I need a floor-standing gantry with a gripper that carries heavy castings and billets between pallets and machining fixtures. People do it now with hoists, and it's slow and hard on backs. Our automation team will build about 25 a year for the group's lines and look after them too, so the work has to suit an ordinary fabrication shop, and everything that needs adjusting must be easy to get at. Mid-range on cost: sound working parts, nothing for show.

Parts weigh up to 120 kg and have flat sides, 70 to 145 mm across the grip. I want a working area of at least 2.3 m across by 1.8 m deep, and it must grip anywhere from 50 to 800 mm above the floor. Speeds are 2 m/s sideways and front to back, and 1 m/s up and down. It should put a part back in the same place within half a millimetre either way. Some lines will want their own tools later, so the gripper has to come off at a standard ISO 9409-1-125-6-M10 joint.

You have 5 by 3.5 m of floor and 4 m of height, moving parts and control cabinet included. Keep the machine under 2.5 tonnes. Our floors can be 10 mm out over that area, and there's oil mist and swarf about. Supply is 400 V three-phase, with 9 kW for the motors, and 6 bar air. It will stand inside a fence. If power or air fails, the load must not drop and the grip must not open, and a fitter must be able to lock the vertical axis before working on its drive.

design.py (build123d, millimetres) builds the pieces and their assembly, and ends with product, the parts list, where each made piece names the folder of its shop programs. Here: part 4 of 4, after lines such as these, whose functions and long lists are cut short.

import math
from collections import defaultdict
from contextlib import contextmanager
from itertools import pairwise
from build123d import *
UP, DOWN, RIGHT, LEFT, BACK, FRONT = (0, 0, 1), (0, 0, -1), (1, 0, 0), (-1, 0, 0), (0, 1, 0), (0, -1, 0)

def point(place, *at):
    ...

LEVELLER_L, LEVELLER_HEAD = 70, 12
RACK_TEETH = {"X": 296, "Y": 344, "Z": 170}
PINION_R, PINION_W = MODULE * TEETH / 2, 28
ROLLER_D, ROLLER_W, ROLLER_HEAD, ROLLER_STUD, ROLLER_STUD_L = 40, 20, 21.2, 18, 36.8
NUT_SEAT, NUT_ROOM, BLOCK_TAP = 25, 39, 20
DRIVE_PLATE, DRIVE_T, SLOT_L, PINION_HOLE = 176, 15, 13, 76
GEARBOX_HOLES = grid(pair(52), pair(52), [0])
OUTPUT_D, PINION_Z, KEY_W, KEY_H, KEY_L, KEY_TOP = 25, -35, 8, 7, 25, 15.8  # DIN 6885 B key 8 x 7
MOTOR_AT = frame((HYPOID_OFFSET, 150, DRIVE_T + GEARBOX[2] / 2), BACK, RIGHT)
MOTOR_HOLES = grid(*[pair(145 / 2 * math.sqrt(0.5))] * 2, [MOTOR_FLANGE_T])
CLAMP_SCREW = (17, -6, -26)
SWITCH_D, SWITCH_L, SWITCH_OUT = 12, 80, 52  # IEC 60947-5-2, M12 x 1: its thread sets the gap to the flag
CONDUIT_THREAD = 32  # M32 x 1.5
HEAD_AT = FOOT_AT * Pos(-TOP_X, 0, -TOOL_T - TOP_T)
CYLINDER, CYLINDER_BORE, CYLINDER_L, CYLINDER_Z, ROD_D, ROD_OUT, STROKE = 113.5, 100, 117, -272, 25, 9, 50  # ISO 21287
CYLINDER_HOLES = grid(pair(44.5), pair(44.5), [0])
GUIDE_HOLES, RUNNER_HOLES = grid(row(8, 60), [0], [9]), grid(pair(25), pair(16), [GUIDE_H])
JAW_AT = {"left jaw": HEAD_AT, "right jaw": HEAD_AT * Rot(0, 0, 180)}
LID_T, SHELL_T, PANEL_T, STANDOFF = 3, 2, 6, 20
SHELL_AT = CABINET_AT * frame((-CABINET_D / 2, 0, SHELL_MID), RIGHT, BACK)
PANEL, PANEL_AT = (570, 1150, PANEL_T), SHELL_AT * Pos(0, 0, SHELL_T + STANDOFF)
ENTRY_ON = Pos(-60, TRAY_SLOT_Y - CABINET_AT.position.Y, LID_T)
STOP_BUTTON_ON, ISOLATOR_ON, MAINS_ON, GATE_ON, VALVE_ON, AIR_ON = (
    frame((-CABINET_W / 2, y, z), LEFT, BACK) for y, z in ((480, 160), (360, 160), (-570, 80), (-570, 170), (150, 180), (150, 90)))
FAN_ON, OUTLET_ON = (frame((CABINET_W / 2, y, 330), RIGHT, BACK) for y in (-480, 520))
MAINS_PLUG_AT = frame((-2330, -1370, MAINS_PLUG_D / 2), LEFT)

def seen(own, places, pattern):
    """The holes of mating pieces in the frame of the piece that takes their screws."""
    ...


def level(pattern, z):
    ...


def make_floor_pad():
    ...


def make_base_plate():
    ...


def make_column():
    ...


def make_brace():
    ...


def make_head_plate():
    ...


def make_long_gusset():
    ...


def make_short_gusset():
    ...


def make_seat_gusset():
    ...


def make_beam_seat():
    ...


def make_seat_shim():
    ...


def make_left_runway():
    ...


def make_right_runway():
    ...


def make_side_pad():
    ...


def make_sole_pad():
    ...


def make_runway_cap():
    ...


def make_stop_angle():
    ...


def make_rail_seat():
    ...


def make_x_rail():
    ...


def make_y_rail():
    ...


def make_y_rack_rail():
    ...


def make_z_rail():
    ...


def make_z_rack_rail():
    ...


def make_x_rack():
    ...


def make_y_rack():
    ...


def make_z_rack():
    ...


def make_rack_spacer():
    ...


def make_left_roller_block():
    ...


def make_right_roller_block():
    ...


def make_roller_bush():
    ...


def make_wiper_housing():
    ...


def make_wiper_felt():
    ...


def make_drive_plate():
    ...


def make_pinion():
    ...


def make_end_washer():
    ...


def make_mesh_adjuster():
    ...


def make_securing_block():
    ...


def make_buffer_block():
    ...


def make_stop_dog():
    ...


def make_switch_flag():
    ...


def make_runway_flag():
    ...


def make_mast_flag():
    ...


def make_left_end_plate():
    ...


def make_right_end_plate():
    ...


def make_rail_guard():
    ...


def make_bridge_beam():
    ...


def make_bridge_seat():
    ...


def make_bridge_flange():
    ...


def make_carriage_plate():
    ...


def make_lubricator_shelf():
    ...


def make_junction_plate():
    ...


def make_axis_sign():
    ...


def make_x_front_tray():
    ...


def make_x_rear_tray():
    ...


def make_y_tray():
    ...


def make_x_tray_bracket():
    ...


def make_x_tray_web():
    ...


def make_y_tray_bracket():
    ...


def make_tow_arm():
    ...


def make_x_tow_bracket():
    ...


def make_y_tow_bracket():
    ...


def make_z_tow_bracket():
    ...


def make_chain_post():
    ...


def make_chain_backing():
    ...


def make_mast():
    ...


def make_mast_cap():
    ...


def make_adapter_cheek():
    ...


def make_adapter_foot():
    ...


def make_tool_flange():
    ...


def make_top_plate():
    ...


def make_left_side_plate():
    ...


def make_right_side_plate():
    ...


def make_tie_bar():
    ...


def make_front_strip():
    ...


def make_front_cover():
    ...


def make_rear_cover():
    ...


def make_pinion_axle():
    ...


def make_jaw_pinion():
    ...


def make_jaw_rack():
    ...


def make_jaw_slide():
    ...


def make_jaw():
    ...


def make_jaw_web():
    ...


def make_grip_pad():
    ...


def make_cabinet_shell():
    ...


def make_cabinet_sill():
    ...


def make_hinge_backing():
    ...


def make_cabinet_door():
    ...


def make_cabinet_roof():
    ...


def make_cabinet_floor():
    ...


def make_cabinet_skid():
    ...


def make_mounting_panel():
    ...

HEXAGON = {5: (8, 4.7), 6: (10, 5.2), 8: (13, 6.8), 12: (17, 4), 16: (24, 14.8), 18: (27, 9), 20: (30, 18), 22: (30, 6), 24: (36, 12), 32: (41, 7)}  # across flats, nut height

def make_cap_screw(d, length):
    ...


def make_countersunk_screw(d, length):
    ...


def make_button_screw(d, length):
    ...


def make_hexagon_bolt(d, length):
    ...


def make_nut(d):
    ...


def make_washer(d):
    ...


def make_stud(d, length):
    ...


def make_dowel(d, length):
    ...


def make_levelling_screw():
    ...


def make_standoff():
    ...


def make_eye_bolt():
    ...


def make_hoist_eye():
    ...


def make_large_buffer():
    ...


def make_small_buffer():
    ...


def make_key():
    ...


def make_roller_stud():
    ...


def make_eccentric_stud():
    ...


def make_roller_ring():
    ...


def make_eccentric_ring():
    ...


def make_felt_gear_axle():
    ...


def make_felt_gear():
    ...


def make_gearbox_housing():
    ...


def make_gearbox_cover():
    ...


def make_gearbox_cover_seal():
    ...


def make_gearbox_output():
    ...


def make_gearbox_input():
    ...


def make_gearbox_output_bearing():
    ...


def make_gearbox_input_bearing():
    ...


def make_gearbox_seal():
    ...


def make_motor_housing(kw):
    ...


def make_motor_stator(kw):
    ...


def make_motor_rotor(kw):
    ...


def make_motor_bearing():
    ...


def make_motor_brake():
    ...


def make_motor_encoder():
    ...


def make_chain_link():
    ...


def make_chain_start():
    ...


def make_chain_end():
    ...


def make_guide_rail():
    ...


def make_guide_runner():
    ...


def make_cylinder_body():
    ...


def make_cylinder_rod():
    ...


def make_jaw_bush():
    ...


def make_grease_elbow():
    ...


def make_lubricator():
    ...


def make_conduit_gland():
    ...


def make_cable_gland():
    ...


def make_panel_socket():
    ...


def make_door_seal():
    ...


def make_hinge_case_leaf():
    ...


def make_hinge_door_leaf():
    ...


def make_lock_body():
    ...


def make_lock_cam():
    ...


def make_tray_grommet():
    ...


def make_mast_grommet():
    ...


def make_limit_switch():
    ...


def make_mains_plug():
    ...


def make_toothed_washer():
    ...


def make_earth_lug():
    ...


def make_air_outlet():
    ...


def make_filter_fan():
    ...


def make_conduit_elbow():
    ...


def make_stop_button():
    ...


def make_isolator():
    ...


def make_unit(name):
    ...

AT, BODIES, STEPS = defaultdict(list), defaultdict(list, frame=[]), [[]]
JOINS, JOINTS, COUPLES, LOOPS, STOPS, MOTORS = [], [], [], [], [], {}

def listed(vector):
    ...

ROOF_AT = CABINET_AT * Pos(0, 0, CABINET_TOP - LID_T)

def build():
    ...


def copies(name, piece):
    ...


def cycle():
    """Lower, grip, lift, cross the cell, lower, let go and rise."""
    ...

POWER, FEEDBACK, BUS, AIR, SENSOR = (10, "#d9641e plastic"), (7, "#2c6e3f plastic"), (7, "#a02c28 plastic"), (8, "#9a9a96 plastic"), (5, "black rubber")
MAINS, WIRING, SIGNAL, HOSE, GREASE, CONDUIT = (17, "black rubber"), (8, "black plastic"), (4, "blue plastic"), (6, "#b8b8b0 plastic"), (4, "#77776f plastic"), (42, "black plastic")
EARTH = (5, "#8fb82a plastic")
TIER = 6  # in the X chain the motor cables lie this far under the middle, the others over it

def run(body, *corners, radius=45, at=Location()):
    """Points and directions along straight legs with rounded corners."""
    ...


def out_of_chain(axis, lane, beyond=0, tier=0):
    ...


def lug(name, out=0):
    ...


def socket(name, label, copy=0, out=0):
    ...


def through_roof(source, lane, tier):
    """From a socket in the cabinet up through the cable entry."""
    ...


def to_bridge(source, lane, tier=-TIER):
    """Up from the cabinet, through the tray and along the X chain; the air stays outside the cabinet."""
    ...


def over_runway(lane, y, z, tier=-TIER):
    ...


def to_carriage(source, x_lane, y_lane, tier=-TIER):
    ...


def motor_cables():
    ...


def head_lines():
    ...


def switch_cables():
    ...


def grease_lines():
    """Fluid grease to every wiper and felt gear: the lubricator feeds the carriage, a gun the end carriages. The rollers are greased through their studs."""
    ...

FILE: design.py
def earth_wires():
    source, entry = ("Terminal row", "in"), point(ROOF_AT * ENTRY_ON, 60, -TIER, 0)
    start, ahead = socket(*source), socket(*source, out=260)
    lines = [run("frame", start, socket(*source, out=40), lug("panel", 25) + (95, 0, 0), lug("panel", 25), lug("panel"), radius=20)]
    lines.append(run("frame", start, ahead, lug("shell", 40), lug("shell")))
    lines.append(run("frame", start, ahead, point(SHELL_AT, 100, -590, 400)) + run("door", lug("door", 70) - (30, 0, 0), lug("door", 40), lug("door")))  # slack at the hinges
    lines.append(run("frame", start, ahead, (ahead.X, ahead.Y, 1250), entry - (0, 0, 80), entry + (0, 0, 100), lug("runway", 90), lug("runway")))
    lines.append(to_bridge(source, 10, TIER) + run("bridge", *over_runway(10, -240, 1990, TIER), lug("bridge", 110), lug("bridge"), radius=25))
    back = [out_of_chain("Y", -40), out_of_chain("Y", -40, 55), (975, -345, 2130), lug("carriage", 110), lug("carriage")]
    lines.append(to_carriage(source, 40, -40, TIER) + run("carriage", *back))
    return [(EARTH, line) for line in lines]


def cabinet_wiring():
    def wire(kind, *ends):
        (a, b), front = (socket(*end) for end in ends), PANEL_AT.position.X + 235
        return kind, run("frame", a, (front, a.Y, a.Z), (front, b.Y, b.Z), b, radius=30)

    def from_wall(on, kind, *end):
        (a, inside), b, front = (point(SHELL_AT * on, 0, 0, z) for z in (-45, -85)), socket(*end), PANEL_AT.position.X + 218
        return kind, run("frame", a, inside, (front, inside.Y, inside.Z), (front, b.Y, b.Z), b, radius=30)

    inlet, terminal, air_in = SHELL_AT * MAINS_ON, socket("Terminal row", "in"), socket("Air service unit", "in", out=45)
    coil = [(-2450 + (275 - k) * math.cos(k * math.pi / 3), -1270 + (275 - k) * math.sin(k * math.pi / 3), 9 + 3 * k) for k in range(25)]
    mains = run("frame", MAINS_PLUG_AT.position, point(MAINS_PLUG_AT, 0, 0, -100), *coil, point(inlet, 0, 0, 130), point(inlet, 0, 0, -80), (terminal.X + 70, terminal.Y - 90, 200), terminal + (70, 0, 0), terminal, radius=100)
    air = run("frame", (-2600, -960, 5), (air_in.X, air_in.Y - 40, 5), air_in, socket("Air service unit", "in"))
    dump = run("frame", *(point(SHELL_AT * VALVE_ON, 0, 0, z) for z in (20, 108)), socket("Air service unit", "dump valve", out=30), socket("Air service unit", "dump valve"))
    supply, safety = ("Power supply", "24 V"), "Safety controller"
    drives = lambda label: [("Servo drive", label, k) for k in range(len(AT["Servo drive"]))]
    to_resistor = lambda source, lane, label: run("frame", *through_roof(source, lane, TIER), socket("Braking resistor", label, out=60), socket("Braking resistor", label), radius=35)
    return [
        (MAINS, mains), (AIR, air), (SENSOR, dump),
        from_wall(ISOLATOR_ON, WIRING, "Terminal row", "out"), from_wall(ISOLATOR_ON, WIRING, "Breaker", "in"),
        from_wall(STOP_BUTTON_ON, SIGNAL, safety, "button"), from_wall(GATE_ON, SIGNAL, safety, "gate"), from_wall(VALVE_ON, SIGNAL, safety, "dump valve"),
        (SIGNAL, run("frame", *(point(SHELL_AT * FAN_ON, 0, 0, z) for z in (-36, -80)), socket(*supply, out=170), socket(*supply))),
        (WIRING, to_resistor(drives("resistor")[0], -5, "power")), (SIGNAL, to_resistor((safety, "resistor"), -32, "thermal switch")),
        *[wire(WIRING, *ends) for ends in (
            (("Breaker", "out"), ("Line filter", "in")), (("Line filter", "out"), ("Contactor", "in", 1)), (("Line filter", "out"), ("Power supply", "in")),
            (("Contactor", "out", 1), ("Contactor", "in", 0)), *((("Contactor", "out", 0), drive) for drive in drives("mains")), *pairwise(drives("DC link")))],
        *[wire(SIGNAL, *ends) for ends in (
            *((supply, load) for load in ((safety, "24 V"), ("Motion controller", "24 V"), ("Safety relay", "in", 0), ("Safety relay", "in", 1))),
            *pairwise([supply, *drives("24 V")]), *pairwise([("Motion controller", "drives"), *drives("bus")]),
            ((safety, "motion"), ("Motion controller", "safety")), *(((safety, "STO"), drive) for drive in drives("STO")),
            *(((safety, "contactors"), ("Contactor", "coil", k)) for k in (0, 1)), *(((safety, "relays"), ("Safety relay", "coil", k)) for k in (0, 1)),
            *pairwise([("Safety relay", "out", 0), *drives("brake 24 V")]), (("Safety relay", "out", 1), ("Motion controller", "output 24 V")))],
    ]


def cables():
    return [{"d": d, "finish": finish, "through": through} for (d, finish), through in motor_cables() + head_lines() + switch_cables() + grease_lines() + earth_wires() + cabinet_wiring()]


# ---------------------------------------------------------------- the pieces

S235, S355, C45, DC01, ALUMINIUM, SOFT_ALUMINIUM = "mild steel S235", "structural steel S355", "steel C45", "steel DC01", "aluminium 6061-T6", "aluminium 5052-H32"
GREY, BLUE, BLACK, BLACKENED = "#b2b2ae paint", "#086a94 paint", "#1c1c1c paint", "blackened steel"
MADE = [
    (S235, GREY, ["Base plate", "Head plate", "Long gusset", "Short gusset", "Seat gusset", "Beam seat", "Side pad", "Sole pad", "Switch flag", "Bridge flange", "Rack spacer",
                  "Junction plate", "Runway flag", "Mast cap", "Rail seat", "Bridge seat", "Mast flag", "Hinge backing"]),
    (S235, BLACK, ["Floor pad", "Runway cap", "Adapter cheek", "Adapter foot", "Cabinet skid"]),
    (S355, GREY, ["X tray bracket", "Y tray bracket", "X tow bracket", "Chain backing", "X tray web"]),
    (S355, BLACK, ["Stop angle", "Rail guard", "Y tow bracket", "Z tow bracket", "Chain post"]),
    (S235, BLACKENED, ["Drive plate", "Mesh adjuster", "Buffer block", "Stop dog", "Securing block"]),
    (S355, GREY, ["Column", "Brace", "Left runway", "Right runway", "Bridge beam"]),
    (S355, BLUE, ["Left end plate", "Right end plate", "Carriage plate"]),
    (C45, "ground steel", ["X rail", "Y rail", "Y rack rail", "Z rail", "Z rack rail"]),
    (C45, "steel", ["Jaw rack", "Pinion axle", "Roller bush"]),
    (C45, BLACKENED, ["Left roller block", "Right roller block", "End washer"]),
    ("case-hardening steel 16MnCr5", "steel", ["Jaw pinion", "Grip pad"]),
    (DC01, GREY, ["X front tray", "X rear tray", "Y tray", "Cabinet shell", "Cabinet door", "Cabinet roof", "Cabinet floor", "Cabinet sill"]),
    (S235, "zinc steel", ["Mounting panel", "Seat shim"]),
    (ALUMINIUM, GREY, ["Mast"]),
    (ALUMINIUM, "aluminium", ["Lubricator shelf", "Top plate", "Left side plate", "Right side plate", "Jaw slide", "Jaw", "Jaw web"]),
    (ALUMINIUM, BLACK, ["Tow arm", "Tool flange", "Tie bar"]),
    (SOFT_ALUMINIUM, GREY, ["Front strip", "Front cover", "Axis sign"]),
    (SOFT_ALUMINIUM, BLACK, ["Rear cover"]),
    ("acetal (POM)", "black plastic", ["Wiper housing"]),
    ("felt", "grey felt", ["Wiper felt"]),
]
STANDARDS = {"Cap screw": "ISO4762", "Countersunk screw": "ISO10642", "Button screw": "ISO7380", "Hexagon bolt": "ISO4017", "Nut": "ISO4032", "Washer": "ISO7089", "Stud": "ROD", "Dowel": "ISO2338"}


def thread(male, d, pitch, spots, into, length):
    return [{"male": male, "d": d, "pitch": pitch, "from": listed(spot), "to": listed(Vector(spot) + Vector(into) * length)} for spot in spots]


def stub(d, pitch, length):
    return thread(True, d, pitch, [(0, 0, 0)], DOWN, length)


def bought(name, material, finish, grams=None, threads=None):
    return {key: value for key, value in dict(bought=name, material=material, finish=finish, grams=grams, threads=threads).items() if value}


def drive_pieces(size, kw, ratio, torque, brake):
    motor = f"AC servo motor 130 mm, {kw} kW, 400 V, 3000 rpm, {torque} N m, with {brake} N m brake, keyed shaft and safe absolute encoder"
    gearbox = f"hypoid right-angle gearbox {ratio}:1, 140 N m, output on taper roller bearings"
    seats = thread(False, 8, 1.25, level(GEARBOX_HOLES, DRIVE_T), UP, 20) + thread(False, 8, 1.25, seen(Location(), [MOTOR_AT], level(MOTOR_HOLES, 0)), FRONT, 15)
    return {
        size + " motor housing": bought(motor, "aluminium", BLACK), size + " motor stator": bought(motor, "steel", "copper"),
        size + " motor rotor": bought(motor, "steel", "steel"), size + " motor bearing": bought(motor, "steel", "steel"),
        size + " motor brake": bought(motor, "steel", BLACKENED), size + " motor encoder": bought(motor, "PA6", "green plastic"),
        size + " gearbox housing": bought(gearbox, "aluminium", "aluminium", threads=seats),
        size + " gearbox input": bought(gearbox, "steel", "steel", threads=thread(False, 5, 0.8, [(CLAMP_SCREW[0], 1, CLAMP_SCREW[2])], BACK, 15)),
        size + " gearbox output": bought(gearbox, "steel", "steel", threads=thread(False, 8, 1.25, [(0, 0, PINION_Z - PINION_W + 0.5)], UP, 24)),
        size + " gearbox output bearing": bought(gearbox, "steel", "steel"), size + " gearbox input bearing": bought(gearbox, "steel", "steel"),
        size + " gearbox seal": bought(gearbox, "rubber NBR", "black rubber"), size + " gearbox cover seal": bought(gearbox, "rubber NBR", "black rubber"),
        size + " gearbox cover": bought(gearbox, "aluminium", "aluminium"),
    }

def pieces():
    roller, chain = "stud-type track roller NUKR40, two rows, sealed, sockets at both ends", "energy chain, pitch 100, inside 100 x 38, R 150"
    eccentric = "stud-type track roller 40 x 20, M18 x 1.5, two rows, sealed, with eccentric collar 22, throw 1, sockets at both ends"
    felt, guide = "felt greasing gear, module 3, 22 teeth, on a hollow axle", "profile rail and carriage 20, long, 440 long, 21.2 kN"
    cylinder = "pneumatic cylinder ISO 21287, bore 100, stroke 50, with pilot check valves and hand bleeds"
    lock = "quarter-turn cabinet lock M22 x 1.5 for a square key, sealed, with spring detent"
    fine_nut = lambda name, d, material, finish, pitch=1.5: bought(f"{name} M{d} x {pitch}", material, finish, threads=thread(False, d, pitch, [(0, 0, 0)], UP, HEXAGON[d][1]))
    return {
        **{name: {"folder": name.lower().replace(" ", "_"), "material": material, "finish": finish} for material, finish, names in MADE for name in names},
        **{name: {"bought": f"{STANDARDS[kind]} {size}", "finish": "zinc steel" if kind == "Dowel" or name in ("Nut M8", "Stud M8x200", "Stud M16x250") else BLACKENED}
           for name in AT for kind, _, size in [name.rpartition(" ")] if kind in STANDARDS},
        "Nut M18": fine_nut("thin nut", 18, "steel", BLACKENED), "Nut M22": fine_nut("panel nut", 22, "PA6", "black plastic"),
        "Nut M24": {"bought": "ISO4035 M24x1.5", "finish": BLACKENED}, "Nut M32": fine_nut("gland lock nut", 32, "PA6", "black plastic"),
        "Nut M12": fine_nut("lock nut", SWITCH_D, "brass", "zinc steel", 1),
        "Levelling screw": bought("hollow levelling screw M24 x 1.5 x 70", "steel", BLACKENED, threads=stub(24, 1.5, LEVELLER_L)),
        "Standoff": bought("hexagon standoff M6 x 20, tapped through", "steel", "zinc steel", threads=thread(False, 6, 1, [(0, 0, 0)], UP, STANDOFF)),
        "Eye bolt": bought("eye bolt DIN 580 M8", "steel", "zinc steel", threads=stub(8, 1.25, 13)),
        "Hoist eye": bought("swivel lifting eye M12, 500 kg in any direction", "steel", "zinc steel", threads=stub(12, 1.75, 18)),
        "Large buffer": bought("rubber stop buffer 40 x 30 with steel stud M8", "rubber", "black rubber", 65, stub(8, 1.25, 23)),
        "Small buffer": bought("rubber stop buffer 30 x 30 with steel stud M8", "rubber", "black rubber", 42, stub(8, 1.25, 20)),
        **{axis + " rack": bought(f"rack, module 3, 29 x 29, {count} teeth, hardened and ground, quality 6", "steel", "steel") for axis, count in RACK_TEETH.items()},
        "Pinion": bought("spur pinion, module 3, 22 teeth, bore 25 with keyway, case-hardened and ground, quality 6", "steel", "steel"),
        "Jaw bush": bought("wrapped composite bush 20 x 23 x 15", "mild steel strip with sintered bronze and PTFE lining", "tin-plated steel", 11.4),
        "Grease elbow": bought("swivel push-in elbow M5 for tube 4", "brass", "black plastic", threads=stub(5, 0.8, 4)),
        **dict.fromkeys(("Hinge case leaf", "Hinge door leaf"), bought("screw-on cabinet corner hinge with stop at 120 degrees", "steel", GREY)),
        "Lock body": bought(lock, "zinc", "chrome", threads=stub(22, 1.5, 16)), "Lock cam": bought(lock, "steel", "zinc steel"),
        "Door seal": bought("self-adhesive EPDM foam strip 15 x 6, closed cells", "foam", "black rubber"),
        "Key": bought("parallel key DIN 6885 B 8 x 7 x 25", "steel", "steel"),
        **{name: bought(sold_as, "bearing steel", BLACKENED, threads=thread(True, ROLLER_STUD, 1.5, [(0, 0, -NUT_SEAT)], DOWN, ROLLER_STUD_L - NUT_SEAT))
           for name, sold_as in (("Roller stud", roller), ("Eccentric stud", eccentric))},
        "Roller ring": bought(roller, "bearing steel", BLACKENED), "Eccentric ring": bought(eccentric, "bearing steel", BLACKENED),
        "Felt gear axle": bought(felt, "steel", "zinc steel", threads=stub(8, 1.25, 14)), "Felt gear": bought(felt, "felt", "grey felt"),
        **drive_pieces("Travel", 2, 5, 6.4, 9), **drive_pieces("Lift", 3, 10, 9.6, 16),
        **dict.fromkeys(("Chain link", "Chain start", "Chain end"), bought(chain, "PA6-GF30", "black plastic")),
        "Guide rail": bought(guide, "bearing steel", "ground steel", 970),
        "Guide runner": bought(guide, "bearing steel", "ground steel", 390, thread(False, 5, 0.8, RUNNER_HOLES, DOWN, 6)),
        "Cylinder body": bought(cylinder, "aluminium", "aluminium", 2300, thread(False, 10, 1.5, CYLINDER_HOLES, UP, 17)),
        "Cylinder rod": bought(cylinder, "stainless steel", "stainless steel", 740, thread(False, 12, 1.75, [(0, 0, CYLINDER_L + ROD_OUT)], DOWN, 20)),
        "Lubricator": bought("grease lubricator 250 cm3, 24 V 5 W, outlet M12", "PA6", "#c8b414 plastic", 520, stub(12, 1.75, 12)),
        "Conduit gland": bought("conduit gland M32 x 1.5", "PA6", "black plastic", threads=stub(CONDUIT_THREAD, 1.5, 11)),
        "Conduit elbow": bought("swivel conduit elbow M32 x 1.5", "PA6", "black plastic", threads=stub(CONDUIT_THREAD, 1.5, 11)),
        "Stop button": bought("emergency stop button 22 mm, two opening contacts, 24 V", "PA6", "red plastic", threads=stub(22, 1.5, 14)),
        "Isolator": bought("main isolator switch 400 V 32 A, three poles", "PA6", "black plastic", threads=stub(22, 1.5, 14)),
        "Limit switch": bought("inductive sensor M12 x 1 x 80, flush, 24 V, range 4 mm, opening", "brass", "zinc steel", 40, thread(True, SWITCH_D, 1, [(0, 0, SWITCH_OUT)], DOWN, SWITCH_L)),
        "Cable gland": bought("cable gland M32 x 1.5, grips 15 to 21", "PA6", "black plastic", threads=stub(CONDUIT_THREAD, 1.5, 11)),
        "Panel socket": bought("panel socket 22 mm, eight poles, 24 V, IP65", "PA6", "black plastic", threads=stub(22, 1.5, 14)),
        "Tray grommet": bought("edge grommet 130 x 60 for sheet 2", "rubber", "black rubber"), "Mast grommet": bought("edge grommet 70 x 70 for plate 6", "rubber", "black rubber"),
        "Mains plug": bought("mains plug IEC 60309, 400 V 32 A, five poles", "PA6", "red plastic", 280),
        "Toothed washer": bought("toothed lock washer DIN 6798 A 6.4", "steel", "zinc steel"),
        "Earth lug": bought("ring terminal DIN 46234 6-6", "copper", "zinc steel"),
        "Filter fan": bought("filter fan 24 V 8 W, 100 m3/h", "ABS", "light grey plastic", 450), "Air outlet": bought("outlet filter 150 x 150", "ABS", "light grey plastic"),
        "Grease distributor": bought("progressive grease distributor with nipple", "steel", "#10243c paint", 190),
        "Junction box": bought("safety fieldbus box 24 V, four safe sensor inputs, one output", "PC", "light grey plastic", 420),
        "Valve block": bought("valve block, one bistable 5/2 solenoid valve 24 V 1 W, two outlets on each port", "aluminium", "aluminium", 380),
        "IO module": bought("fieldbus I/O module 24 V, four inputs, four outputs", "PA6", "dark grey plastic", 170),
        "Pressure switch": bought("air filter with pressure switch 24 V, 10 bar", "aluminium", "aluminium", 190),
        "Part sensor": bought("optical distance sensor 24 V", "ABS", "black plastic", 40), "Jaw sensor": bought("optical distance sensor 24 V, 10 to 80 mm", "ABS", "black plastic", 40),
        "Servo drive": bought("servo drive 400 V, 8 A, 24 A peak, with DC link terminals, chopper, brake output and safe torque off", "aluminium", "dark grey plastic", 3600),
        "Motion controller": bought("motion controller 24 V with fieldbus master and eight inputs", "PC", "light grey plastic", 900),
        "Safety controller": bought("safety controller 24 V, two channels, PL d, with safety fieldbus and speed monitor", "PC", "yellow plastic", 600),
        "Safety relay": bought("safety relay 24 V, two force-guided contacts in series, 6 A", "PA6", "yellow plastic", 180),
        "Power supply": bought("power supply 400 V to 24 V 10 A, with input fuses and current limit", "aluminium", "aluminium", 900),
        "Contactor": bought("contactor 400 V 32 A, coil 24 V", "PA6", "light grey plastic", 520),
        "Breaker": bought("circuit breaker 400 V 25 A, three poles", "PA6", "white plastic", 380),
        "Line filter": bought("line filter 400 V 30 A", "aluminium", "aluminium", 1300),
        "Braking resistor": bought("braking resistor 33 ohm 1 kW in a guard cage, with thermal switch", "aluminium", "aluminium", 3000),
        "Terminal row": bought("terminal row 400 V 32 A with earth terminals", "PA6", "grey plastic", 700),
        "Air service unit": bought("air service unit G1/4: shut-off valve, filter, regulator 6 bar, monitored soft-start and dump valve 24 V", "aluminium", "aluminium", 1200),
        "Cable cleat": bought("cable saddle clamp 22 x 13", "PA6", "black plastic"),
        "Cable entry": bought("cable entry frame with grommets and strain relief", "PA6", "black plastic"),
    }


if __name__ == "__main__":
    build()
    assembly = Compound(children=[
        *copies("Cabinet skid", make_cabinet_skid()),  # Cabinet skid
        *copies("Cabinet floor", make_cabinet_floor()),  # Cabinet floor
        *copies("Cabinet shell", make_cabinet_shell()),  # Cabinet shell
        *copies("Hinge backing", make_hinge_backing()),  # Hinge backing
        *copies("Cabinet sill", make_cabinet_sill()),  # Cabinet sill
        *copies("Cabinet roof", make_cabinet_roof()),  # Cabinet roof
        *copies("Mounting panel", make_mounting_panel()),  # Mounting panel
        *copies("Cabinet door", make_cabinet_door()),  # Cabinet door
        *copies("Floor pad", make_floor_pad()),  # Floor pad
        *copies("Base plate", make_base_plate()),  # Base plate
        *copies("Column", make_column()),  # Column
        *copies("Brace", make_brace()),  # Brace
        *copies("Head plate", make_head_plate()),  # Head plate
        *copies("Long gusset", make_long_gusset()),  # Long gusset
        *copies("Short gusset", make_short_gusset()),  # Short gusset
        *copies("Beam seat", make_beam_seat()),  # Beam seat
        *copies("Seat gusset", make_seat_gusset()),  # Seat gusset
        *copies("Left runway", make_left_runway()),  # Left runway
        *copies("Side pad", make_side_pad()),  # Side pad
        *copies("Sole pad", make_sole_pad()),  # Sole pad
        *copies("Rail seat", make_rail_seat()),  # Rail seat
        *copies("X rail", make_x_rail()),  # X rail
        *copies("Rack spacer", make_rack_spacer()),  # Rack spacer
        *copies("X rack", make_x_rack()),  # X rack
        *copies("Runway cap", make_runway_cap()),  # Runway cap
        *copies("Stop angle", make_stop_angle()),  # Stop angle
        *copies("Runway flag", make_runway_flag()),  # Runway flag
        *copies("Seat shim", make_seat_shim()),  # Seat shim
        *copies("Right runway", make_right_runway()),  # Right runway
        *copies("Wiper felt", make_wiper_felt()),  # Wiper felt
        *copies("Right roller block", make_right_roller_block()),  # Right roller block
        *copies("Wiper housing", make_wiper_housing()),  # Wiper housing
        *copies("Left roller block", make_left_roller_block()),  # Left roller block
        *copies("Left end plate", make_left_end_plate()),  # Left end plate
        *copies("Rail guard", make_rail_guard()),  # Rail guard
        *copies("Right end plate", make_right_end_plate()),  # Right end plate
        *copies("Bridge beam", make_bridge_beam()),  # Bridge beam
        *copies("Bridge seat", make_bridge_seat()),  # Bridge seat
        *copies("Bridge flange", make_bridge_flange()),  # Bridge flange
        *copies("Y rack rail", make_y_rack_rail()),  # Y rack rail
        *copies("Y rack", make_y_rack()),  # Y rack
        *copies("Y rail", make_y_rail()),  # Y rail
        *copies("Switch flag", make_switch_flag()),  # Switch flag
        *copies("Drive plate", make_drive_plate()),  # Drive plate
        *copies("Pinion", make_pinion()),  # Pinion
        *copies("End washer", make_end_washer()),  # End washer
        *copies("Buffer block", make_buffer_block()),  # Buffer block
        *copies("Roller bush", make_roller_bush()),  # Roller bush
        *copies("Carriage plate", make_carriage_plate()),  # Carriage plate
        *copies("Stop dog", make_stop_dog()),  # Stop dog
        *copies("Securing block", make_securing_block()),  # Securing block
        *copies("Lubricator shelf", make_lubricator_shelf()),  # Lubricator shelf
        *copies("Mesh adjuster", make_mesh_adjuster()),  # Mesh adjuster
        *copies("Mast", make_mast()),  # Mast
        *copies("Z rack rail", make_z_rack_rail()),  # Z rack rail
        *copies("Z rack", make_z_rack()),  # Z rack
        *copies("Z rail", make_z_rail()),  # Z rail
        *copies("Mast flag", make_mast_flag()),  # Mast flag
        *copies("Junction plate", make_junction_plate()),  # Junction plate
        *copies("Axis sign", make_axis_sign()),  # Axis sign
        *copies("Mast cap", make_mast_cap()),  # Mast cap
        *copies("Adapter cheek", make_adapter_cheek()),  # Adapter cheek
        *copies("Adapter foot", make_adapter_foot()),  # Adapter foot
        *copies("Tool flange", make_tool_flange()),  # Tool flange
        *copies("Top plate", make_top_plate()),  # Top plate
        *copies("Pinion axle", make_pinion_axle()),  # Pinion axle
        *copies("Jaw pinion", make_jaw_pinion()),  # Jaw pinion
        *copies("Jaw slide", make_jaw_slide()),  # Jaw slide
        *copies("Jaw rack", make_jaw_rack()),  # Jaw rack
        *copies("Jaw", make_jaw()),  # Jaw
        *copies("Jaw web", make_jaw_web()),  # Jaw web
        *copies("Grip pad", make_grip_pad()),  # Grip pad
        *copies("Left side plate", make_left_side_plate()),  # Left side plate
        *copies("Right side plate", make_right_side_plate()),  # Right side plate
        *copies("Tie bar", make_tie_bar()),  # Tie bar
        *copies("Front strip", make_front_strip()),  # Front strip
        *copies("Front cover", make_front_cover()),  # Front cover
        *copies("Rear cover", make_rear_cover()),  # Rear cover
        *copies("X tray bracket", make_x_tray_bracket()),  # X tray bracket
        *copies("X tray web", make_x_tray_web()),  # X tray web
        *copies("X front tray", make_x_front_tray()),  # X front tray
        *copies("X rear tray", make_x_rear_tray()),  # X rear tray
        *copies("Tow arm", make_tow_arm()),  # Tow arm
        *copies("X tow bracket", make_x_tow_bracket()),  # X tow bracket
        *copies("Y tow bracket", make_y_tow_bracket()),  # Y tow bracket
        *copies("Chain post", make_chain_post()),  # Chain post
        *copies("Chain backing", make_chain_backing()),  # Chain backing
        *copies("Z tow bracket", make_z_tow_bracket()),  # Z tow bracket
        *copies("Y tray bracket", make_y_tray_bracket()),  # Y tray bracket
        *copies("Y tray", make_y_tray()),  # Y tray
        *copies("Eye bolt", make_eye_bolt()),  # Eye bolt
        *copies("Filter fan", make_filter_fan()),  # Filter fan
        *copies("Air outlet", make_air_outlet()),  # Air outlet
        *copies("Toothed washer", make_toothed_washer()),  # Toothed washer
        *copies("Earth lug", make_earth_lug()),  # Earth lug
        *copies("Stop button", make_stop_button()),  # Stop button
        *copies("Isolator", make_isolator()),  # Isolator
        *copies("Cable gland", make_cable_gland()),  # Cable gland
        *copies("Panel socket", make_panel_socket()),  # Panel socket
        *copies("Hinge door leaf", make_hinge_door_leaf()),  # Hinge door leaf
        *copies("Hinge case leaf", make_hinge_case_leaf()),  # Hinge case leaf
        *copies("Lock body", make_lock_body()),  # Lock body
        *copies("Lock cam", make_lock_cam()),  # Lock cam
        *copies("Door seal", make_door_seal()),  # Door seal
        *copies("Standoff", make_standoff()),  # Standoff
        *copies("Levelling screw", make_levelling_screw()),  # Levelling screw
        *copies("Small buffer", make_small_buffer()),  # Small buffer
        *copies("Roller stud", make_roller_stud()),  # Roller stud
        *copies("Roller ring", make_roller_ring()),  # Roller ring
        *copies("Eccentric stud", make_eccentric_stud()),  # Eccentric stud
        *copies("Eccentric ring", make_eccentric_ring()),  # Eccentric ring
        *copies("Grease elbow", make_grease_elbow()),  # Grease elbow
        *copies("Felt gear axle", make_felt_gear_axle()),  # Felt gear axle
        *copies("Felt gear", make_felt_gear()),  # Felt gear
        *copies("Limit switch", make_limit_switch()),  # Limit switch
        *copies("Travel gearbox input", make_gearbox_input()),  # Travel gearbox input
        *copies("Travel gearbox output", make_gearbox_output()),  # Travel gearbox output
        *copies("Travel gearbox housing", make_gearbox_housing()),  # Travel gearbox housing
        *copies("Travel gearbox seal", make_gearbox_seal()),  # Travel gearbox seal
        *copies("Travel gearbox cover", make_gearbox_cover()),  # Travel gearbox cover
        *copies("Travel gearbox cover seal", make_gearbox_cover_seal()),  # Travel gearbox cover seal
        *copies("Travel gearbox output bearing", make_gearbox_output_bearing()),  # Travel gearbox output bearing
        *copies("Travel gearbox input bearing", make_gearbox_input_bearing()),  # Travel gearbox input bearing
        *copies("Key", make_key()),  # Key
        *copies("Travel motor stator", make_motor_stator(2)),  # Travel motor stator
        *copies("Travel motor rotor", make_motor_rotor(2)),  # Travel motor rotor
        *copies("Travel motor housing", make_motor_housing(2)),  # Travel motor housing
        *copies("Travel motor brake", make_motor_brake()),  # Travel motor brake
        *copies("Travel motor encoder", make_motor_encoder()),  # Travel motor encoder
        *copies("Travel motor bearing", make_motor_bearing()),  # Travel motor bearing
        *copies("Large buffer", make_large_buffer()),  # Large buffer
        *copies("Lift gearbox input", make_gearbox_input()),  # Lift gearbox input
        *copies("Lift gearbox output", make_gearbox_output()),  # Lift gearbox output
        *copies("Lift gearbox housing", make_gearbox_housing()),  # Lift gearbox housing
        *copies("Lift gearbox seal", make_gearbox_seal()),  # Lift gearbox seal
        *copies("Lift gearbox cover", make_gearbox_cover()),  # Lift gearbox cover
        *copies("Lift gearbox cover seal", make_gearbox_cover_seal()),  # Lift gearbox cover seal
        *copies("Lift gearbox output bearing", make_gearbox_output_bearing()),  # Lift gearbox output bearing
        *copies("Lift gearbox input bearing", make_gearbox_input_bearing()),  # Lift gearbox input bearing
        *copies("Lift motor stator", make_motor_stator(3)),  # Lift motor stator
        *copies("Lift motor rotor", make_motor_rotor(3)),  # Lift motor rotor
        *copies("Lift motor housing", make_motor_housing(3)),  # Lift motor housing
        *copies("Lift motor brake", make_motor_brake()),  # Lift motor brake
        *copies("Lift motor encoder", make_motor_encoder()),  # Lift motor encoder
        *copies("Lift motor bearing", make_motor_bearing()),  # Lift motor bearing
        *copies("Hoist eye", make_hoist_eye()),  # Hoist eye
        *copies("Lubricator", make_lubricator()),  # Lubricator
        *copies("Mast grommet", make_mast_grommet()),  # Mast grommet
        *copies("Conduit elbow", make_conduit_elbow()),  # Conduit elbow
        *copies("Jaw bush", make_jaw_bush()),  # Jaw bush
        *copies("Guide rail", make_guide_rail()),  # Guide rail
        *copies("Guide runner", make_guide_runner()),  # Guide runner
        *copies("Cylinder body", make_cylinder_body()),  # Cylinder body
        *copies("Cylinder rod", make_cylinder_rod()),  # Cylinder rod
        *copies("Conduit gland", make_conduit_gland()),  # Conduit gland
        *copies("Tray grommet", make_tray_grommet()),  # Tray grommet
        *copies("Chain start", make_chain_start()),  # Chain start
        *copies("Chain link", make_chain_link()),  # Chain link
        *copies("Chain end", make_chain_end()),  # Chain end
        *copies("Mains plug", make_mains_plug()),  # Mains plug
        *copies("Cable entry", make_unit("Cable entry")),  # Cable entry
        *copies("Servo drive", make_unit("Servo drive")),  # Servo drive
        *copies("Motion controller", make_unit("Motion controller")),  # Motion controller
        *copies("Safety controller", make_unit("Safety controller")),  # Safety controller
        *copies("Safety relay", make_unit("Safety relay")),  # Safety relay
        *copies("Power supply", make_unit("Power supply")),  # Power supply
        *copies("Contactor", make_unit("Contactor")),  # Contactor
        *copies("Breaker", make_unit("Breaker")),  # Breaker
        *copies("Line filter", make_unit("Line filter")),  # Line filter
        *copies("Braking resistor", make_unit("Braking resistor")),  # Braking resistor
        *copies("Air service unit", make_unit("Air service unit")),  # Air service unit
        *copies("Terminal row", make_unit("Terminal row")),  # Terminal row
        *copies("Grease distributor", make_unit("Grease distributor")),  # Grease distributor
        *copies("Cable cleat", make_unit("Cable cleat")),  # Cable cleat
        *copies("Junction box", make_unit("Junction box")),  # Junction box
        *copies("Valve block", make_unit("Valve block")),  # Valve block
        *copies("Pressure switch", make_unit("Pressure switch")),  # Pressure switch
        *copies("Part sensor", make_unit("Part sensor")),  # Part sensor
        *copies("Jaw sensor", make_unit("Jaw sensor")),  # Jaw sensor
        *copies("IO module", make_unit("IO module")),  # IO module
        *copies("Button screw M4x16", make_button_screw(4, 16)),  # Button screw M4x16
        *copies("Button screw M5x8", make_button_screw(5, 8)),  # Button screw M5x8
        *copies("Button screw M5x10", make_button_screw(5, 10)),  # Button screw M5x10
        *copies("Button screw M6x10", make_button_screw(6, 10)),  # Button screw M6x10
        *copies("Button screw M6x12", make_button_screw(6, 12)),  # Button screw M6x12
        *copies("Button screw M6x16", make_button_screw(6, 16)),  # Button screw M6x16
        *copies("Button screw M10x25", make_button_screw(10, 25)),  # Button screw M10x25
        *copies("Cap screw M5x8", make_cap_screw(5, 8)),  # Cap screw M5x8
        *copies("Cap screw M5x10", make_cap_screw(5, 10)),  # Cap screw M5x10
        *copies("Cap screw M5x12", make_cap_screw(5, 12)),  # Cap screw M5x12
        *copies("Cap screw M5x20", make_cap_screw(5, 20)),  # Cap screw M5x20
        *copies("Cap screw M5x25", make_cap_screw(5, 25)),  # Cap screw M5x25
        *copies("Cap screw M6x12", make_cap_screw(6, 12)),  # Cap screw M6x12
        *copies("Cap screw M6x16", make_cap_screw(6, 16)),  # Cap screw M6x16
        *copies("Cap screw M6x20", make_cap_screw(6, 20)),  # Cap screw M6x20
        *copies("Cap screw M6x25", make_cap_screw(6, 25)),  # Cap screw M6x25
        *copies("Cap screw M8x12", make_cap_screw(8, 12)),  # Cap screw M8x12
        *copies("Cap screw M8x16", make_cap_screw(8, 16)),  # Cap screw M8x16
        *copies("Cap screw M8x20", make_cap_screw(8, 20)),  # Cap screw M8x20
        *copies("Cap screw M8x25", make_cap_screw(8, 25)),  # Cap screw M8x25
        *copies("Cap screw M8x30", make_cap_screw(8, 30)),  # Cap screw M8x30
        *copies("Cap screw M8x35", make_cap_screw(8, 35)),  # Cap screw M8x35
        *copies("Cap screw M8x40", make_cap_screw(8, 40)),  # Cap screw M8x40
        *copies("Cap screw M8x50", make_cap_screw(8, 50)),  # Cap screw M8x50
        *copies("Cap screw M8x55", make_cap_screw(8, 55)),  # Cap screw M8x55
        *copies("Cap screw M10x55", make_cap_screw(10, 55)),  # Cap screw M10x55
        *copies("Cap screw M12x35", make_cap_screw(12, 35)),  # Cap screw M12x35
        *copies("Countersunk screw M5x16", make_countersunk_screw(5, 16)),  # Countersunk screw M5x16
        *copies("Countersunk screw M5x25", make_countersunk_screw(5, 25)),  # Countersunk screw M5x25
        *copies("Countersunk screw M6x25", make_countersunk_screw(6, 25)),  # Countersunk screw M6x25
        *copies("Countersunk screw M6x35", make_countersunk_screw(6, 35)),  # Countersunk screw M6x35
        *copies("Countersunk screw M8x25", make_countersunk_screw(8, 25)),  # Countersunk screw M8x25
        *copies("Countersunk screw M8x30", make_countersunk_screw(8, 30)),  # Countersunk screw M8x30
        *copies("Countersunk screw M8x35", make_countersunk_screw(8, 35)),  # Countersunk screw M8x35
        *copies("Countersunk screw M10x35", make_countersunk_screw(10, 35)),  # Countersunk screw M10x35
        *copies("Countersunk screw M10x40", make_countersunk_screw(10, 40)),  # Countersunk screw M10x40
        *copies("Countersunk screw M12x35", make_countersunk_screw(12, 35)),  # Countersunk screw M12x35
        *copies("Dowel 8x30", make_dowel(8, 30)),  # Dowel 8x30
        *copies("Dowel 8x50", make_dowel(8, 50)),  # Dowel 8x50
        *copies("Dowel 10x30", make_dowel(10, 30)),  # Dowel 10x30
        *copies("Dowel 10x50", make_dowel(10, 50)),  # Dowel 10x50
        *copies("Hexagon bolt M6x55", make_hexagon_bolt(6, 55)),  # Hexagon bolt M6x55
        *copies("Hexagon bolt M16x70", make_hexagon_bolt(16, 70)),  # Hexagon bolt M16x70
        *copies("Hexagon bolt M16x110", make_hexagon_bolt(16, 110)),  # Hexagon bolt M16x110
        *copies("Hexagon bolt M20x90", make_hexagon_bolt(20, 90)),  # Hexagon bolt M20x90
        *copies("Nut M5", make_nut(5)),  # Nut M5
        *copies("Nut M6", make_nut(6)),  # Nut M6
        *copies("Nut M8", make_nut(8)),  # Nut M8
        *copies("Nut M12", make_nut(12)),  # Nut M12
        *copies("Nut M16", make_nut(16)),  # Nut M16
        *copies("Nut M18", make_nut(18)),  # Nut M18
        *copies("Nut M20", make_nut(20)),  # Nut M20
        *copies("Nut M22", make_nut(22)),  # Nut M22
        *copies("Nut M24", make_nut(24)),  # Nut M24
        *copies("Nut M32", make_nut(32)),  # Nut M32
        *copies("Stud M8x200", make_stud(8, 200)),  # Stud M8x200
        *copies("Stud M16x80", make_stud(16, 80)),  # Stud M16x80
        *copies("Stud M16x250", make_stud(16, 250)),  # Stud M16x250
        *copies("Washer M8", make_washer(8)),  # Washer M8
        *copies("Washer M16", make_washer(16)),  # Washer M16
    ])

    product = {
        "name": "Three-axis area gantry with gripper",
        "yearly": 25,
        "pieces": pieces(),
        "bodies": BODIES,
        "joins": JOINS,
        # The seats get their dowel holes through the hardened rails' own; so do the bought Y and Z racks, and the spacers through the X racks
        "tolerances": {"together": [["Rail seat", "X rail"], ["Bridge seat", "Y rail"], ["Bridge seat", "Y rack rail"], ["Mast", "Z rack rail"]]},
        "joints": JOINTS,
        # The ramp along the flags lets no axis reach its buffers at more than 250 mm/s; they take that, or a stalled drive
        "stops": STOPS,
        "loops": LOOPS,
        "couples": COUPLES,
        # Motor torque x ratio x 0.94 over the pinion's radius; Z's peak is held to its gearbox's 140 N m. Jaws: 6 bar on the piston, rated less a tenth.
        # X has two motors, master and follower: it names the left one and has the force of both
        "drives": [
            {"joint": "X", "by": MOTORS["X left"], "rated": 1820, "peak": 5460, "speed": 2000, "brake": True},
            {"joint": "Y", "by": MOTORS["Y"], "rated": 910, "peak": 2730, "speed": 2000, "brake": True},
            {"joint": "Z", "by": MOTORS["Z"], "rated": 2730, "peak": 4240, "speed": 1000, "brake": True},
            *[{"joint": jaw, "by": MOTORS[jaw], "rated": 4240, "peak": 4710, "speed": 100} for jaw in JAW_AT],
        ],
        "tools": [{"on": "Top plate-1", "at": listed(point(HEAD_AT, 0, 0, CYLINDER_Z)), "payload_kg": 120}],
        # 3 x 400 V, 25 A: plug, floor cable 5 x 4 mm2, terminal row, isolator, breaker, line filter, two contactors in series, four servo drives (8 A, 24 A peak).
        # DC link, 565 to 780 V: common to the four drives. Drive 1's chopper feeds the resistor on the roof: 18 kW at its peak, 0.7 kW over a cycle.
        # 24 V, 10 A: power supply, ahead of the contactors, for both controllers, the drives' logic, the fan and the red bus cable's logic cores.
        # Switched 24 V: safety relay 1 feeds the four brakes through their drives, safety relay 2 the bus cable's output cores, and so the jaw valve.
        # Motors X left, X right, Y, Z: servo drives 1 to 4; orange cable 4 x 1.5 mm2 with the brake's pair; green cable to the encoder.
        # X switches: safety controller, black cables in the X chain. Y and Z switches: the junction box's safe inputs, read by the safety controller over the bus. Lubricator: junction box.
        # Jaw valve, pressure switch, part sensor, jaw sensor: I/O module in the head, on the bus cable. Air, 6 bar: service unit on the cabinet's side, grey hose through all three chains.
        # Stop button and gate: two channels each into the safety controller, as is the resistor's thermal switch. At once it opens relay 2, lets the dump valve vent the hose
        # and has the motion controller ramp the axes down. At standstill, or after 0.4 s, it opens relay 1, so that the brakes close; 0.1 s later it takes STO off each drive
        # and drops both contactors. The check valves hold the jaws where they are until they are bled by hand. Relays, contactors and dump valve report back before a restart.
        # Earth, 6 mm2 from the terminal row: panel, shell, door, left runway, bridge and carriage each have their own wire and screw; the motors a core of their power cable.
        # The racks and moving axes are open: the gantry works inside a fence, whose gate switch plugs into the lower panel socket
        # Each cable has all its cores in one sheath, and is tied to both end links of each chain; cores, ties and the chains' dividers are left out
        "cables": cables(),
        "order": STEPS[0],
        "show": cycle(),
        "stands": False,
        # Pads and skids are anchored to the floor; the anchors belong to the building and are left out
        "mounted": [copy for copy in BODIES["frame"] if copy.startswith(("Floor pad", "Cabinet skid"))],
        "spec": {
            "size": [4400, None, 3500], "grams": 1930000,
            "volts": 400, "watts": 9000,
            "loads": [{"on": "Top plate-1", "newtons": 1200, "way": DOWN}, {"in": "Cylinder body-1", "bar": 6}],
        },
    }
